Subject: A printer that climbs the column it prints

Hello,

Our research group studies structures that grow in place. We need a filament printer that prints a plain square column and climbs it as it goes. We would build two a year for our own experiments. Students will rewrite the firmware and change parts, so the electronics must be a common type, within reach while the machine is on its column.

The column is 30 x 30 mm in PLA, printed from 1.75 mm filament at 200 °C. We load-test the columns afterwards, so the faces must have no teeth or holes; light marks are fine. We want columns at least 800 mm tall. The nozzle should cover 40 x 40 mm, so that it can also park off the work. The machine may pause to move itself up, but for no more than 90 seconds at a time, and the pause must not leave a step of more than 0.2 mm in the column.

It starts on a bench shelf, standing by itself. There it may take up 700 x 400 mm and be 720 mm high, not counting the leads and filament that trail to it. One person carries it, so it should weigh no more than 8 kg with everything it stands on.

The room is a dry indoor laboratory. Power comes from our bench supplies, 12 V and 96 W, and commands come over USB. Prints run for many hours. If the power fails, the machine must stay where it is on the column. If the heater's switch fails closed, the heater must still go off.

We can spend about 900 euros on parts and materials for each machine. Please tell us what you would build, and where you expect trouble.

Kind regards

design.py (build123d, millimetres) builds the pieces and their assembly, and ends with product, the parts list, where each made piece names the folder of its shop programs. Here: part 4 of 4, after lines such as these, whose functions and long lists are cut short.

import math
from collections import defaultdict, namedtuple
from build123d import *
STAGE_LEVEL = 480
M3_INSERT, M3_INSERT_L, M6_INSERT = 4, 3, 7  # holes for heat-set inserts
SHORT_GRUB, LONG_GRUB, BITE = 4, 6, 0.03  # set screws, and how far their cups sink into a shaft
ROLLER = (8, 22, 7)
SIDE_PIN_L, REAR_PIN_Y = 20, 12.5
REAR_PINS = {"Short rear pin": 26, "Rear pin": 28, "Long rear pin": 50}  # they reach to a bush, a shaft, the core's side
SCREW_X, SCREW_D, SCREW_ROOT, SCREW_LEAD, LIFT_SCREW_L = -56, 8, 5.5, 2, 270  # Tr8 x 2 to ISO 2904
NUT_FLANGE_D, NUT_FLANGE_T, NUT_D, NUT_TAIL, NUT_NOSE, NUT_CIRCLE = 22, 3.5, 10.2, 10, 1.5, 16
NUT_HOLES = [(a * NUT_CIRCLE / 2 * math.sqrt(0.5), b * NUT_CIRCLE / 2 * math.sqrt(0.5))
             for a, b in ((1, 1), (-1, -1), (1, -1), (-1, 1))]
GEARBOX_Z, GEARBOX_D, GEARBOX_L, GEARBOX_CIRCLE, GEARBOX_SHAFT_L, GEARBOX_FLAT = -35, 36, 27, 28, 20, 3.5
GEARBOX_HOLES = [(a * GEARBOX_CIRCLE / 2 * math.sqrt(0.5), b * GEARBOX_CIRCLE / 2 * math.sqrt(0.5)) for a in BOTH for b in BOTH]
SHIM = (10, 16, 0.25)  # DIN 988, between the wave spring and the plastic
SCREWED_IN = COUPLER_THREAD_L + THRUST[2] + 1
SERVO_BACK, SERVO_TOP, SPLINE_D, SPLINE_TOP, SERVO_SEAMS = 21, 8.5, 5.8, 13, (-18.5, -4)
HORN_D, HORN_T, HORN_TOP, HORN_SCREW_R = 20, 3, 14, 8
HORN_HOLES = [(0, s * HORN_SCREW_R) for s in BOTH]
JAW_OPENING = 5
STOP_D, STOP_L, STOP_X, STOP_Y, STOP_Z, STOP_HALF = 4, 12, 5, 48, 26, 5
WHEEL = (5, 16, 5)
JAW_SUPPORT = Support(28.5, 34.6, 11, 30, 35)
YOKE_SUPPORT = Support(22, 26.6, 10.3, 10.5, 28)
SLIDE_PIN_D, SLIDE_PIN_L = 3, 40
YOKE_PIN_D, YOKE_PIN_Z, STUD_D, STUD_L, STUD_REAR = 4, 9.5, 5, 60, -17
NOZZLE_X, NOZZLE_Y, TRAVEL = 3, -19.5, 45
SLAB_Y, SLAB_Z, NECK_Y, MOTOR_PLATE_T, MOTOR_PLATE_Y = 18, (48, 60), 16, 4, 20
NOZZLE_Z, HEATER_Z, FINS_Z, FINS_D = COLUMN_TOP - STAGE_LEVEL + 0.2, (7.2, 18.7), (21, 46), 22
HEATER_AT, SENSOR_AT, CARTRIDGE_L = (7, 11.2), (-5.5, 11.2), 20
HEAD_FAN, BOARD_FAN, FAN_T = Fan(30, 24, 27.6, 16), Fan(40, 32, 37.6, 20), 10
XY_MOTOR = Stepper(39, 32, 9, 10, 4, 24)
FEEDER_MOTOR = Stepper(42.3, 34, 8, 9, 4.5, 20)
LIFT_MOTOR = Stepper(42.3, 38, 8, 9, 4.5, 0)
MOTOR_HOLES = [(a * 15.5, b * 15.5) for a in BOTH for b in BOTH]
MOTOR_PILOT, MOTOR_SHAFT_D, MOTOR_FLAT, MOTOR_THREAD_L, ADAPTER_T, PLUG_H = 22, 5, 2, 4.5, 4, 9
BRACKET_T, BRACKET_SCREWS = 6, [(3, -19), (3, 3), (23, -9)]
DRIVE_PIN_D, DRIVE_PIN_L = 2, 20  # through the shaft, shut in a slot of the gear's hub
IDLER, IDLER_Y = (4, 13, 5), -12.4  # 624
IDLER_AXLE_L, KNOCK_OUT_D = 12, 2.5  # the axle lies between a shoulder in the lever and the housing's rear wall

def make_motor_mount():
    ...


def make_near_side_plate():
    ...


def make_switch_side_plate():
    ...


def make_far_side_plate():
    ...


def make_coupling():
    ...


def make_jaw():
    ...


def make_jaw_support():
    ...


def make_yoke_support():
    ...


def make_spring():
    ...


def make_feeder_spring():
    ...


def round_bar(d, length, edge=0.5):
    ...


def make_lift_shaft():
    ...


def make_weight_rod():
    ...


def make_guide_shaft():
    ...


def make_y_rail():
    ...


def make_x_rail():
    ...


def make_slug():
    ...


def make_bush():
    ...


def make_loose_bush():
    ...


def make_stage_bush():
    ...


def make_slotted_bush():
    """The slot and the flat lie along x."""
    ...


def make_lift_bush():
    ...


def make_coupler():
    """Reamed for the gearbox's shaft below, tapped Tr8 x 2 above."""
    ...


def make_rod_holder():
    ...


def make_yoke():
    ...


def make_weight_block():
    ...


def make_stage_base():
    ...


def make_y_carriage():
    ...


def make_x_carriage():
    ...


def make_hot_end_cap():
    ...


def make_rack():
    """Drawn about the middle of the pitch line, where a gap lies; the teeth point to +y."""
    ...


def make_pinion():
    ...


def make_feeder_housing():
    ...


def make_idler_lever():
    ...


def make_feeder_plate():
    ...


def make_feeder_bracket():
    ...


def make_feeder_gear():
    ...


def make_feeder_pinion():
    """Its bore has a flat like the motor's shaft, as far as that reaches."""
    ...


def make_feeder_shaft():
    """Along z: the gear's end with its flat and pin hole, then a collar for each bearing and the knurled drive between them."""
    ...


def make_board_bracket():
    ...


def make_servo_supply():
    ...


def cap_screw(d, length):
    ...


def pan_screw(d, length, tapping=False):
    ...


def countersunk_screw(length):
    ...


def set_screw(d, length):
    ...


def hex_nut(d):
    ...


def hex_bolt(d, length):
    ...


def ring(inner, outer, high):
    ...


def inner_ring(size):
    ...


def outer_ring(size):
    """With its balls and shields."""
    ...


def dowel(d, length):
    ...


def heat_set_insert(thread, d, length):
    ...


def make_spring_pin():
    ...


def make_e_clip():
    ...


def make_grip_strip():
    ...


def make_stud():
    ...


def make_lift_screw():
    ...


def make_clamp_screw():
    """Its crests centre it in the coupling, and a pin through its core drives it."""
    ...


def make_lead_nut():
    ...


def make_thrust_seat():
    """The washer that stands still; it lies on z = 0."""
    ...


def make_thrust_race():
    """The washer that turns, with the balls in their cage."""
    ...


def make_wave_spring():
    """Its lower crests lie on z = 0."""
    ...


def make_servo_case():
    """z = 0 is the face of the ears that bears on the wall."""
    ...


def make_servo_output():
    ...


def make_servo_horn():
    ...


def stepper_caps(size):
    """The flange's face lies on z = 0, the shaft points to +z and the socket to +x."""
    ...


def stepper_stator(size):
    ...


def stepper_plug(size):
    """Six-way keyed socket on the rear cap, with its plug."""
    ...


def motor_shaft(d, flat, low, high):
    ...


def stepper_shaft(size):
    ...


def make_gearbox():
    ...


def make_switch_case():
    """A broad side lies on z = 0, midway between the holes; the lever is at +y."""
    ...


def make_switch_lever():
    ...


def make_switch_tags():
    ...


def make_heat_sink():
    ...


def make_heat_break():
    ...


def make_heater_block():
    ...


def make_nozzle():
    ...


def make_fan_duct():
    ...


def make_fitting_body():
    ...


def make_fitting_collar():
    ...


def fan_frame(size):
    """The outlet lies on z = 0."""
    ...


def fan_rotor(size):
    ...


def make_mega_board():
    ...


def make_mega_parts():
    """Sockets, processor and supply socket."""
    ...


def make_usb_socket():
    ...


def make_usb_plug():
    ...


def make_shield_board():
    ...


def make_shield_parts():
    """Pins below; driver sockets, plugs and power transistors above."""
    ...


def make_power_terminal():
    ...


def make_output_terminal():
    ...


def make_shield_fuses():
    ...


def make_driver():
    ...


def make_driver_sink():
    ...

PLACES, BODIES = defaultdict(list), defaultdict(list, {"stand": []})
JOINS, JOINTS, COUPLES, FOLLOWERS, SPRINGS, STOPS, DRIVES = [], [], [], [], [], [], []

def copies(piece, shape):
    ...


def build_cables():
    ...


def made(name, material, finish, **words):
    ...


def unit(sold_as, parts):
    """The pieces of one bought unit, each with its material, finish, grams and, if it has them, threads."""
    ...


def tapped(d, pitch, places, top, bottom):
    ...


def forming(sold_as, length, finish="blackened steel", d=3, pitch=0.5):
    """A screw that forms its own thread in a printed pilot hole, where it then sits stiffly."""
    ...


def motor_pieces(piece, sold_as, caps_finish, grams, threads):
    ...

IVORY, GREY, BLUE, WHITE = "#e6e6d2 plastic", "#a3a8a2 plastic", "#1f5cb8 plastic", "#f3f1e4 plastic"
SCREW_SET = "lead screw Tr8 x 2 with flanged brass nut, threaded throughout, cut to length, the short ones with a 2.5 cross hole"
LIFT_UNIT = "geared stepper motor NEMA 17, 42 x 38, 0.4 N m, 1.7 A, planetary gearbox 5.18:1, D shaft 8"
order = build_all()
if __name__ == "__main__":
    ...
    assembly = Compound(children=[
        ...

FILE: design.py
        *copies("Side pin", dowel(ROLLER[0], SIDE_PIN_L)),  # Side pin
        *copies("Short rear pin", dowel(ROLLER[0], REAR_PINS["Short rear pin"])),  # Short rear pin
        *copies("Rear pin", dowel(ROLLER[0], REAR_PINS["Rear pin"])),  # Rear pin
        *copies("Long rear pin", dowel(ROLLER[0], REAR_PINS["Long rear pin"])),  # Long rear pin
        *copies("Lift shaft", make_lift_shaft()),  # Lift shaft
        *copies("Lift bush", make_lift_bush()),  # Lift bush
        *copies("E-clip", make_e_clip()),  # E-clip
        *copies("Lift screw", make_lift_screw()),  # Lift screw
        *copies("Lead nut", make_lead_nut()),  # Lead nut
        *copies("Motor mount", make_motor_mount()),  # Motor mount
        *copies("Coupler", make_coupler()),  # Coupler
        *copies("Thrust seat", make_thrust_seat()),  # Thrust seat
        *copies("Thrust race", make_thrust_race()),  # Thrust race
        *copies("Shim", ring(*SHIM)),  # Shim
        *copies("Wave spring", make_wave_spring()),  # Wave spring
        *copies("Lift gearbox", make_gearbox()),  # Lift gearbox
        *copies("Lift motor caps", stepper_caps(LIFT_MOTOR)),  # Lift motor caps
        *copies("Lift motor stator", stepper_stator(LIFT_MOTOR)),  # Lift motor stator
        *copies("Lift motor plug", stepper_plug(LIFT_MOTOR)),  # Lift motor plug
        *copies("Lift motor shaft", motor_shaft(SCREW_D, GEARBOX_FLAT, -11.9, GEARBOX_SHAFT_L)),  # Lift motor shaft
        *copies("Near side plate", make_near_side_plate()),  # Near side plate
        *copies("Switch side plate", make_switch_side_plate()),  # Switch side plate
        *copies("Far side plate", make_far_side_plate()),  # Far side plate
        *copies("Servo case", make_servo_case()),  # Servo case
        *copies("Servo output", make_servo_output()),  # Servo output
        *copies("Servo horn", make_servo_horn()),  # Servo horn
        *copies("Coupling", make_coupling()),  # Coupling
        *copies("Clamp screw", make_clamp_screw()),  # Clamp screw
        *copies("Spring pin", make_spring_pin()),  # Spring pin
        *copies("Guide shaft", make_guide_shaft()),  # Guide shaft
        *copies("Jaw", make_jaw()),  # Jaw
        *copies("Grip strip", make_grip_strip()),  # Grip strip
        *copies("Bush", make_bush()),  # Bush
        *copies("Loose bush", make_loose_bush()),  # Loose bush
        *copies("Jaw support", make_jaw_support()),  # Jaw support
        *copies("Yoke support", make_yoke_support()),  # Yoke support
        *copies("Wheel inner ring", inner_ring(WHEEL)),  # Wheel inner ring
        *copies("Wheel outer ring", outer_ring(WHEEL)),  # Wheel outer ring
        *copies("Jaw axle", dowel(WHEEL[0], JAW_SUPPORT.axle_l)),  # Jaw axle
        *copies("Yoke axle", dowel(WHEEL[0], YOKE_SUPPORT.axle_l)),  # Yoke axle
        *copies("Slide pin", dowel(SLIDE_PIN_D, SLIDE_PIN_L)),  # Slide pin
        *copies("Spring", make_spring()),  # Spring
        *copies("Rod holder", make_rod_holder()),  # Rod holder
        *copies("Weight rod", make_weight_rod()),  # Weight rod
        *copies("Yoke pin", dowel(YOKE_PIN_D, STUD_L)),  # Yoke pin
        *copies("Stud", make_stud()),  # Stud
        *copies("Yoke", make_yoke()),  # Yoke
        *copies("Weight block", make_weight_block()),  # Weight block
        *copies("Slug", make_slug()),  # Slug
        *copies("Stage base", make_stage_base()),  # Stage base
        *copies("Y carriage", make_y_carriage()),  # Y carriage
        *copies("X carriage", make_x_carriage()),  # X carriage
        *copies("Stage bush", make_stage_bush()),  # Stage bush
        *copies("Slotted bush", make_slotted_bush()),  # Slotted bush
        *copies("Y rail", make_y_rail()),  # Y rail
        *copies("X rail", make_x_rail()),  # X rail
        *copies("Rack", make_rack()),  # Rack
        *copies("Pinion", make_pinion()),  # Pinion
        *copies("XY motor caps", stepper_caps(XY_MOTOR)),  # XY motor caps
        *copies("XY motor stator", stepper_stator(XY_MOTOR)),  # XY motor stator
        *copies("XY motor plug", stepper_plug(XY_MOTOR)),  # XY motor plug
        *copies("XY motor shaft", stepper_shaft(XY_MOTOR)),  # XY motor shaft
        *copies("Switch case", make_switch_case()),  # Switch case
        *copies("Switch lever", make_switch_lever()),  # Switch lever
        *copies("Switch tags", make_switch_tags()),  # Switch tags
        *copies("Hot end cap", make_hot_end_cap()),  # Hot end cap
        *copies("Heat sink", make_heat_sink()),  # Heat sink
        *copies("Heat break", make_heat_break()),  # Heat break
        *copies("Heater block", make_heater_block()),  # Heater block
        *copies("Nozzle", make_nozzle()),  # Nozzle
        *copies("Heater cartridge", round_bar(6, CARTRIDGE_L)),  # Heater cartridge
        *copies("Thermistor", round_bar(3, 15)),  # Thermistor
        *copies("Fan duct", make_fan_duct()),  # Fan duct
        *copies("Head fan frame", fan_frame(HEAD_FAN)),  # Head fan frame
        *copies("Head fan rotor", fan_rotor(HEAD_FAN)),  # Head fan rotor
        *copies("Tube fitting", make_fitting_body()),  # Tube fitting
        *copies("Tube fitting collar", make_fitting_collar()),  # Tube fitting collar
        *copies("Feeder housing", make_feeder_housing()),  # Feeder housing
        *copies("Feeder plate", make_feeder_plate()),  # Feeder plate
        *copies("Feeder bracket", make_feeder_bracket()),  # Feeder bracket
        *copies("Feeder shaft", make_feeder_shaft()),  # Feeder shaft
        *copies("Drive pin", dowel(DRIVE_PIN_D, DRIVE_PIN_L)),  # Drive pin
        *copies("Feeder spring", make_feeder_spring()),  # Feeder spring
        *copies("Feeder gear", make_feeder_gear()),  # Feeder gear
        *copies("Feeder pinion", make_feeder_pinion()),  # Feeder pinion
        *copies("Feeder motor caps", stepper_caps(FEEDER_MOTOR)),  # Feeder motor caps
        *copies("Feeder motor stator", stepper_stator(FEEDER_MOTOR)),  # Feeder motor stator
        *copies("Feeder motor plug", stepper_plug(FEEDER_MOTOR)),  # Feeder motor plug
        *copies("Feeder motor shaft", stepper_shaft(FEEDER_MOTOR)),  # Feeder motor shaft
        *copies("Insert M6", heat_set_insert(6, M6_INSERT, BRACKET_T)),  # Insert M6
        *copies("Idler lever", make_idler_lever()),  # Idler lever
        *copies("Idler inner ring", inner_ring(IDLER)),  # Idler inner ring
        *copies("Idler outer ring", outer_ring(IDLER)),  # Idler outer ring
        *copies("Idler axle", dowel(IDLER[0], IDLER_AXLE_L)),  # Idler axle
        *copies("Pivot pin", dowel(SLIDE_PIN_D, 24)),  # Pivot pin
        *copies("Board bracket", make_board_bracket()),  # Board bracket
        *copies("Mega board", make_mega_board()),  # Mega board
        *copies("Mega sockets", make_mega_parts()),  # Mega sockets
        *copies("Mega USB socket", make_usb_socket()),  # Mega USB socket
        *copies("USB plug", make_usb_plug()),  # USB plug
        *copies("Shield board", make_shield_board()),  # Shield board
        *copies("Shield sockets", make_shield_parts()),  # Shield sockets
        *copies("Power terminal", make_power_terminal()),  # Power terminal
        *copies("Output terminal", make_output_terminal()),  # Output terminal
        *copies("Shield fuses", make_shield_fuses()),  # Shield fuses
        *copies("Driver", make_driver()),  # Driver
        *copies("Driver heat sink", make_driver_sink()),  # Driver heat sink
        *copies("Servo supply", make_servo_supply()),  # Servo supply
        *copies("Board fan frame", fan_frame(BOARD_FAN)),  # Board fan frame
        *copies("Board fan rotor", fan_rotor(BOARD_FAN)),  # Board fan rotor
        *copies("Insert M3", heat_set_insert(3, M3_INSERT, M3_INSERT_L)),  # Insert M3
        *copies("Short set screw", set_screw(3, SHORT_GRUB)),  # Short set screw
        *copies("Long set screw", set_screw(3, LONG_GRUB)),  # Long set screw
        *copies("Stop screw", set_screw(STOP_D, STOP_L)),  # Stop screw
        *copies("Set screw M3x5", set_screw(3, 5)),  # Set screw M3x5
        *copies("Set screw M4x6", set_screw(4, 6)),  # Set screw M4x6
        *copies("Screw M3x8", cap_screw(3, 8)),  # Screw M3x8
        *copies("Screw M3x14", cap_screw(3, 14)),  # Screw M3x14
        *copies("Screw M3x60", cap_screw(3, 60)),  # Screw M3x60
        *copies("Bolt M4x35", hex_bolt(4, 35)),  # Bolt M4x35
        *copies("Forming screw M3x12", cap_screw(3, 12)),  # Forming screw M3x12
        *copies("Forming screw M3x20", cap_screw(3, 20)),  # Forming screw M3x20
        *copies("Tension screw", cap_screw(3, 40)),  # Tension screw
        *copies("Pan screw M3x12", pan_screw(3, 12)),  # Pan screw M3x12
        *copies("Pan screw M3x14", pan_screw(3, 14)),  # Pan screw M3x14
        *copies("Horn screw", pan_screw(2.5, 6)),  # Horn screw
        *copies("Switch screw", pan_screw(2, 14)),  # Switch screw
        *copies("Countersunk screw M3x8", countersunk_screw(8)),  # Countersunk screw M3x8
        *copies("Rack screw", cap_screw(3, 16)),  # Rack screw
        *copies("Coupling screw", pan_screw(2, 8)),  # Coupling screw
        *copies("Tapping screw 2.9x6.5", pan_screw(2.9, 6.5, tapping=True)),  # Tapping screw 2.9x6.5
        *copies("Tapping screw 2.9x9.5", pan_screw(2.9, 9.5, tapping=True)),  # Tapping screw 2.9x9.5
        *copies("Tapping screw 2.9x13", pan_screw(2.9, 13, tapping=True)),  # Tapping screw 2.9x13
        *copies("Tapping screw 2.9x16", pan_screw(2.9, 16, tapping=True)),  # Tapping screw 2.9x16
        *copies("Head fan screw", pan_screw(2.9, 16, tapping=True)),  # Head fan screw
        *copies("Nut M2", hex_nut(2)),  # Nut M2
        *copies("Nut M3", hex_nut(3)),  # Nut M3
        *copies("Nut M4", hex_nut(4)),  # Nut M4
        *copies("Nut M5", hex_nut(5)),  # Nut M5
        *copies("Washer M3", ring(3.2, 7, 0.5)),  # Washer M3
    ])

    pieces = {
        **made("Long foot", "mild steel S235", "blackened steel"),
        **made("Short foot", "mild steel S235", "blackened steel"),
        **made("Post", "mild steel S235", "blackened steel"),
        **made("Lower column", "PLA", WHITE),
        **made("Upper column", "PLA", WHITE),
        **made("Lower core", "PETG", IVORY),
        **made("Motor mount", "PETG", IVORY),
        **made("Central core", "PETG", IVORY),
        **made("Upper core", "PETG", IVORY),
        **made("Near side plate", "PETG", GREY),
        **made("Switch side plate", "PETG", GREY),
        **made("Far side plate", "PETG", GREY),
        **made("Coupling", "PETG", IVORY),
        **made("Jaw", "PETG", GREY),
        **made("Jaw support", "PETG", GREY),
        **made("Yoke support", "PETG", BLUE),
        **made("Rod holder", "PETG", IVORY),
        **made("Yoke", "PETG", IVORY),
        **made("Weight block", "PETG", IVORY),
        **made("Stage base", "PETG", IVORY),
        **made("Y carriage", "ABS", IVORY),
        **made("X carriage", "ABS", IVORY),
        **made("Hot end cap", "ABS", IVORY),
        **made("Feeder housing", "PETG", BLUE),
        **made("Idler lever", "PETG", BLUE),
        **made("Feeder plate", "ABS", IVORY),
        **made("Feeder bracket", "PETG", IVORY),
        **made("Feeder gear", "PETG", IVORY),
        **made("Feeder pinion", "ABS", IVORY),
        **made("Board bracket", "PETG", "black plastic"),
        **made("Lift shaft", "hardened shaft steel", "ground steel"),
        **made("Weight rod", "hardened shaft steel", "ground steel"),
        **made("Guide shaft", "hardened shaft steel", "ground steel"),
        **made("Y rail", "hardened shaft steel", "ground steel"),
        **made("X rail", "hardened shaft steel", "ground steel"),
        **made("Slug", "stainless steel 303", "stainless steel"),
        **made("Feeder shaft", "stainless steel 303", "stainless steel"),
        **made("Coupler", "aluminium 6061-T6", "aluminium"),
        **made("Bush", "phosphor bronze", "bronze"),
        **made("Loose bush", "phosphor bronze", "bronze"),
        **made("Stage bush", "phosphor bronze", "bronze"),
        **made("Slotted bush", "phosphor bronze", "bronze"),
        **made("Lift bush", "phosphor bronze", "bronze"),
        **made("Rack", "phosphor bronze", "bronze"),
        **made("Pinion", "phosphor bronze", "bronze"),
        **made("Spring", "spring steel", "steel"),
        **made("Feeder spring", "spring steel", "steel"),
        **made("Servo supply", "FR4", "green plastic"),
        "Hose clip": {"bought": "worm drive hose clip 32-50 x 9", "material": "steel", "finish": "zinc steel", "grams": 17},
        "Roller inner ring": {"bought": "BEARING 608"},
        "Roller outer ring": {"bought": "BEARING 608"},
        "Wheel inner ring": {"bought": "BEARING 625"},
        "Wheel outer ring": {"bought": "BEARING 625"},
        "Idler inner ring": {"bought": "BEARING 624"},
        "Idler outer ring": {"bought": "BEARING 624"},
        "Side pin": {"bought": "ISO2338 8x20"},  # all dowel pins h8
        **{name: {"bought": f"ISO2338 8x{length}"} for name, length in REAR_PINS.items()},
        "Jaw axle": {"bought": "ISO2338 5x35"},
        "Yoke axle": {"bought": "ISO2338 5x28"},
        "Idler axle": {"bought": "ISO2338 4x12"},
        "Pivot pin": {"bought": "ISO2338 3x24"},
        "Drive pin": {"bought": "ISO2338 2x20"},
        "Slide pin": {"bought": "ISO2338 3x40"},
        "Yoke pin": {"bought": "ISO2338 4x60"},
        "Spring pin": {"bought": "slotted spring pin ISO 8752 2.5 x 16, heavy duty, 4.38 kN", "material": "spring steel",
                       "finish": "oiled spring steel", "grams": 0.37, "flexible": True},
        "E-clip": {"bought": "DIN6799 7"},
        "Grip strip": {"bought": "self-adhesive abrasive tape, 25 wide, 0.8 thick, cut to length", "material": "PVC",
                       "finish": "dark grey plastic", "grams": 0.2},
        "Stud": {"bought": "ROD M5x60", "finish": "zinc steel"},
        "Screw M3x8": {"bought": "ISO4762 M3x8"},
        "Screw M3x14": {"bought": "ISO4762 M3x14"},
        "Rack screw": {"bought": "ISO4762 M3x16"},
        "Screw M3x60": {"bought": "ISO4762 M3x60"},
        "Bolt M4x35": {"bought": "ISO4017 M4x35", "finish": "zinc steel"},
        "Pan screw M3x12": {"bought": "ISO7045 M3x12", "finish": "zinc steel"},
        "Pan screw M3x14": {"bought": "ISO7045 M3x14", "finish": "zinc steel"},
        "Horn screw": {"bought": "ISO7045 M2.5x6", "finish": "zinc steel"},
        "Coupling screw": {"bought": "ISO7045 M2x8", "finish": "zinc steel"},
        "Switch screw": {"bought": "ISO7045 M2x14", "finish": "zinc steel"},
        "Countersunk screw M3x8": {"bought": "ISO10642 M3x8"},
        "Set screw M3x5": {"bought": "ISO4026 M3x5"},
        "Set screw M4x6": {"bought": "ISO4026 M4x6"},
        "Tapping screw 2.9x6.5": {"bought": "TAPPING 2.9x6.5"},
        "Tapping screw 2.9x9.5": {"bought": "TAPPING 2.9x9.5"},
        "Tapping screw 2.9x13": {"bought": "TAPPING 2.9x13", "finish": "zinc steel"},
        "Tapping screw 2.9x16": {"bought": "TAPPING 2.9x16", "finish": "blackened steel"},
        "Head fan screw": {"bought": "TAPPING 2.9x16", "finish": "zinc steel"},
        "Nut M2": {"bought": "ISO4032 M2"},
        "Nut M3": {"bought": "ISO4032 M3"},
        "Nut M4": {"bought": "ISO4032 M4"},
        "Nut M5": {"bought": "ISO4032 M5"},
        "Insert M3": {"bought": "INSERT M3x3"},
        "Insert M6": {"bought": "INSERT M6x6"},
        "Washer M3": {"bought": "ISO7089 M3"},
        **unit("shim ring DIN 988, 10 x 16 x 0.25", {"Shim": ("spring steel", "bright steel", 0.24)}),
        "Wave spring": {"bought": "wave spring washer for bearing 625, 15.6 x 12.8 x 0.2, 20 N", "material": "spring steel",
                        "finish": "bright steel", "grams": 0.1, "flexible": True},
        "Short set screw": {"bought": "ISO4026 M3x4"},
        "Long set screw": forming("socket set screw with cup point, DIN 916 M3 x 6", LONG_GRUB),
        "Stop screw": forming("socket set screw with cup point, DIN 916 M4 x 12", STOP_L, d=STOP_D, pitch=0.7),
        "Forming screw M3x12": forming("thread-forming socket screw DIN 7500 E M3 x 12", 12),
        "Forming screw M3x20": forming("thread-forming socket screw DIN 7500 E M3 x 20", 20),
        "Tension screw": forming("thread-forming socket screw DIN 7500 E M3 x 40, yellow zinc", 40, "brass"),
        **unit(SCREW_SET, {"Lift screw": ("stainless steel 304", "stainless steel", 84, [
                               {"male": True, "d": SCREW_D, "pitch": SCREW_LEAD, "from": [0, 0, 0], "to": [0, 0, SCREWED_IN]}]),
                           "Clamp screw": ("stainless steel 304", "stainless steel", 20),
                           "Lead nut": ("brass", "brass", 13, tapped(3, 0.5, NUT_HOLES, 0, NUT_FLANGE_T))}),
        **unit("thrust ball bearing F8-16M, 8 x 16 x 5, 4.9 kN static", {
            "Thrust seat": ("bearing steel 100Cr6", "ground steel", 1.5), "Thrust race": ("bearing steel 100Cr6", "ground steel", 2.5)}),
        **unit("hobby servo 30 g, 28 x 13.5, metal gears, output in two ball bearings, turns on and on, 5 V 1 A, 0.28 N m", {
                "Servo case": ("PA6-GF30", "#262528 plastic", 28),
                "Servo output": ("brass", "brass", 2, tapped(2.5, 0.45, [(0, 0)], SPLINE_TOP, SPLINE_TOP - 6))}),
        **unit("round aluminium servo horn 20 mm, 25 splines, tapped M2", {
            "Servo horn": ("aluminium", "aluminium", 2.5, tapped(2, 0.4, HORN_HOLES, HORN_TOP, HORN_TOP - HORN_T))}),
        **motor_pieces("XY motor", "stepper motor NEMA 16, 39 x 32, D shaft 5, 12 V, 0.17 N m", "aluminium", (48, 128, 4),
                       tapped(3, 0.5, MOTOR_HOLES, 0, -MOTOR_THREAD_L)),
        **motor_pieces("Feeder motor", "stepper motor NEMA 17, 42 x 34, D shaft 5, 12 V, 1.3 A, 0.26 N m", "aluminium", (54, 170, 4),
                       tapped(3, 0.5, MOTOR_HOLES, 0, -MOTOR_THREAD_L)),
        **motor_pieces("Lift motor", LIFT_UNIT, "black paint", (54, 220, 12), []),
        **unit(LIFT_UNIT, {"Lift gearbox": ("steel", "steel", 200, tapped(3, 0.5, GEARBOX_HOLES, 0, -8))}),
        **unit("subminiature microswitch with lever, 20 x 10, 5 A, solder", {"Switch case": ("PBT", "black plastic", 1.3),
                "Switch lever": ("stainless steel 301", "stainless steel", 0.15), "Switch tags": ("brass", "steel", 0.3)}),
        **unit("J-head type hot end, 58 long, M6 port, PTFE lined for 1.75 filament, 0.4 nozzle, heater 12 V 40 W, 100 k thermistor", {
            "Heat sink": ("aluminium", "aluminium", 16, tapped(6, 1, [(0, 0)], SLAB_Z[1], SLAB_Z[1] - 6)),
            "Heat break": ("stainless steel 304", "stainless steel", 5),
            "Heater block": ("aluminium", "aluminium", 8), "Nozzle": ("brass", "brass", 3), "Heater cartridge": ("stainless steel 304",
                    "stainless steel", 2.4), "Thermistor": ("copper", "copper", 0.5)}),
        **unit("clip-on fan duct for 22 mm fins and a 30 mm fan", {"Fan duct": ("PC", "#231c5e plastic", 4)}),
        **unit("push-in fitting M6, 6 mm tube", {"Tube fitting": ("brass", "brass", 9, [{"male": True, "d": 6, "pitch": 1, "from": [0,
                0, 0], "to": [0, 0, -5]}]), "Tube fitting collar": ("acetal", BLUE, 0.3)}),
        **unit("axial fan 30 x 30 x 10, 12 V, 7 m3/h", {"Head fan frame": ("PBT", "black plastic", 5.2),
                                                        "Head fan rotor": ("PBT", "dark grey plastic", 3.6)}),
        **unit("axial fan 40 x 40 x 10, 12 V, 11 m3/h", {"Board fan frame": ("PBT", "black plastic", 9),
                                                         "Board fan rotor": ("PBT", "dark grey plastic", 6)}),
        **unit("Mega 2560 controller board", {"Mega board": ("FR4", "#4f7fa0 plastic", 22), "Mega sockets": ("PBT", "black plastic",
                11), "Mega USB socket": ("steel", "steel", 4)}),
        **unit("RAMPS 1.4 motor driver board with 12 V 11 A power inlet, fuses and four A4988 drivers of 2 A", {
            "Shield board": ("FR4", "#a8231c plastic", 24), "Shield sockets": ("PBT", "black plastic", 26), "Power terminal": ("PA6",
                    "#3f9a62 plastic", 10), "Output terminal": ("PA6", BLUE, 7),
            "Shield fuses": ("epoxy", "#e0a81e plastic", 3), "Driver": ("FR4", "#a8231c plastic", 1.5),
            "Driver heat sink": ("aluminium", "aluminium", 1)}),
        **unit("USB B plug with its lead", {"USB plug": ("PVC", "black plastic", 8)}),
    }
    product = {
        "name": "Koala 3D column-climbing printer",
        "yearly": 2,
        "pieces": pieces,
        "bodies": BODIES,
        "joins": JOINS,
        "joints": JOINTS,
        "stops": STOPS,
        "couples": COUPLES,
        "followers": FOLLOWERS,
        "springs": SPRINGS,
        "drives": DRIVES,
        "tools": [{"on": "Nozzle-1", "at": [NOZZLE_X, NOZZLE_Y, STAGE_LEVEL + NOZZLE_Z], "payload_kg": 0}],
        # Rails: 12 V 8 A from a bench supply, by one pair to the shield's 5 A fuse and one to the servo supply; 5 V 3 A from that,
        # behind its 2 A fuse, for the two servos that run at a time; 5 V 0.5 A from USB, for the logic. The robot has no stop button
        # of its own: the supply's switch cuts every drive and the heater, and the screws lock themselves. But a
        # shut jaw then loses grip as its plastic creeps, and the robot can drop: the disc springs against that aren't in yet.
        # X and Y motors at 1 A, lift at 0.85 A, feeder at 0.65 A, twice that at peak: an A4988 each, good for 2 A under the board
        # fan, by four-core leads of 0.34 mm2; all but the lift's run in the loom. With the fans they load the 5 A circuit.
        # Heater 3.3 A: through a quick 4 A fuse and a cut-off transistor on the servo supply to the shield's second input, then by
        # output D8 and two 0.5 mm2 wires. If the thermistor runs away, the firmware drops the cut-off, which works even with D8's
        # transistor shorted. Head fan: D9. Thermistor: T0. These run in the loom. Board fan: D10.
        # X, Y and the lift's home and top switches: the end stop inputs, two wires each; all but the top one's run in the loom.
        # Four servos: three wires each to the servo supply, which takes their pulses from the shield by a five-core lead. A six-core
        # lead brings the cut-off's signal, and takes the drop on each servo's shunt to A5, A9, A10 and A11. A jaw counts as shut
        # when both its servos have reached the current for 137 N; only then may the other open. The shut jaw is drawn up to that
        # current again at each layer, which makes good the creep of its plastics, and an open one is squared on its stop screws.
        # Before the lower jaw opens, the lift takes up the play of its nut and of the central carriage.
        # Grip: 274 N, less 48 N for the wheel springs, hold 135 N at a friction of 0.6; the robot weighs 59 N.
        # There are no brakes or encoders.
        "cables": build_cables(),
        "order": order,
        "show": [
            {"move": {"lower clamp": JAW_OPENING, "lift": 0.3, "x": 5.5, "y": 11}, "seconds": 0.6},
            {"move": {"x": 33.5, "feeder": 60}, "seconds": 0.6, "steady": True},
            {"move": {"y": -17, "feeder": 120}, "seconds": 0.6, "steady": True},
            {"move": {"x": 5.5, "feeder": 180}, "seconds": 0.6, "steady": True},
            {"move": {"y": 11, "feeder": 240}, "seconds": 0.6, "steady": True},
            {"move": {"lift": 40, "x": 33.5, "y": -17, "feeder": 540, "head fan": 1440, "board fan": 1440}, "seconds": 1.6},
            {"move": {"lower clamp": 0}, "seconds": 0.4},
            {"move": {"central clamp": JAW_OPENING}, "seconds": 0.4},
            {"move": {"climb": 40, "lift": 0}, "seconds": 1.4},
            {"move": {"central clamp": 0}, "seconds": 0.4},
        ],
        "spec": {"grams": 6800, "volts": 12, "watts": 96, "hot": {"Heater block-1": 200, "Heat sink-1": 45}},
    }
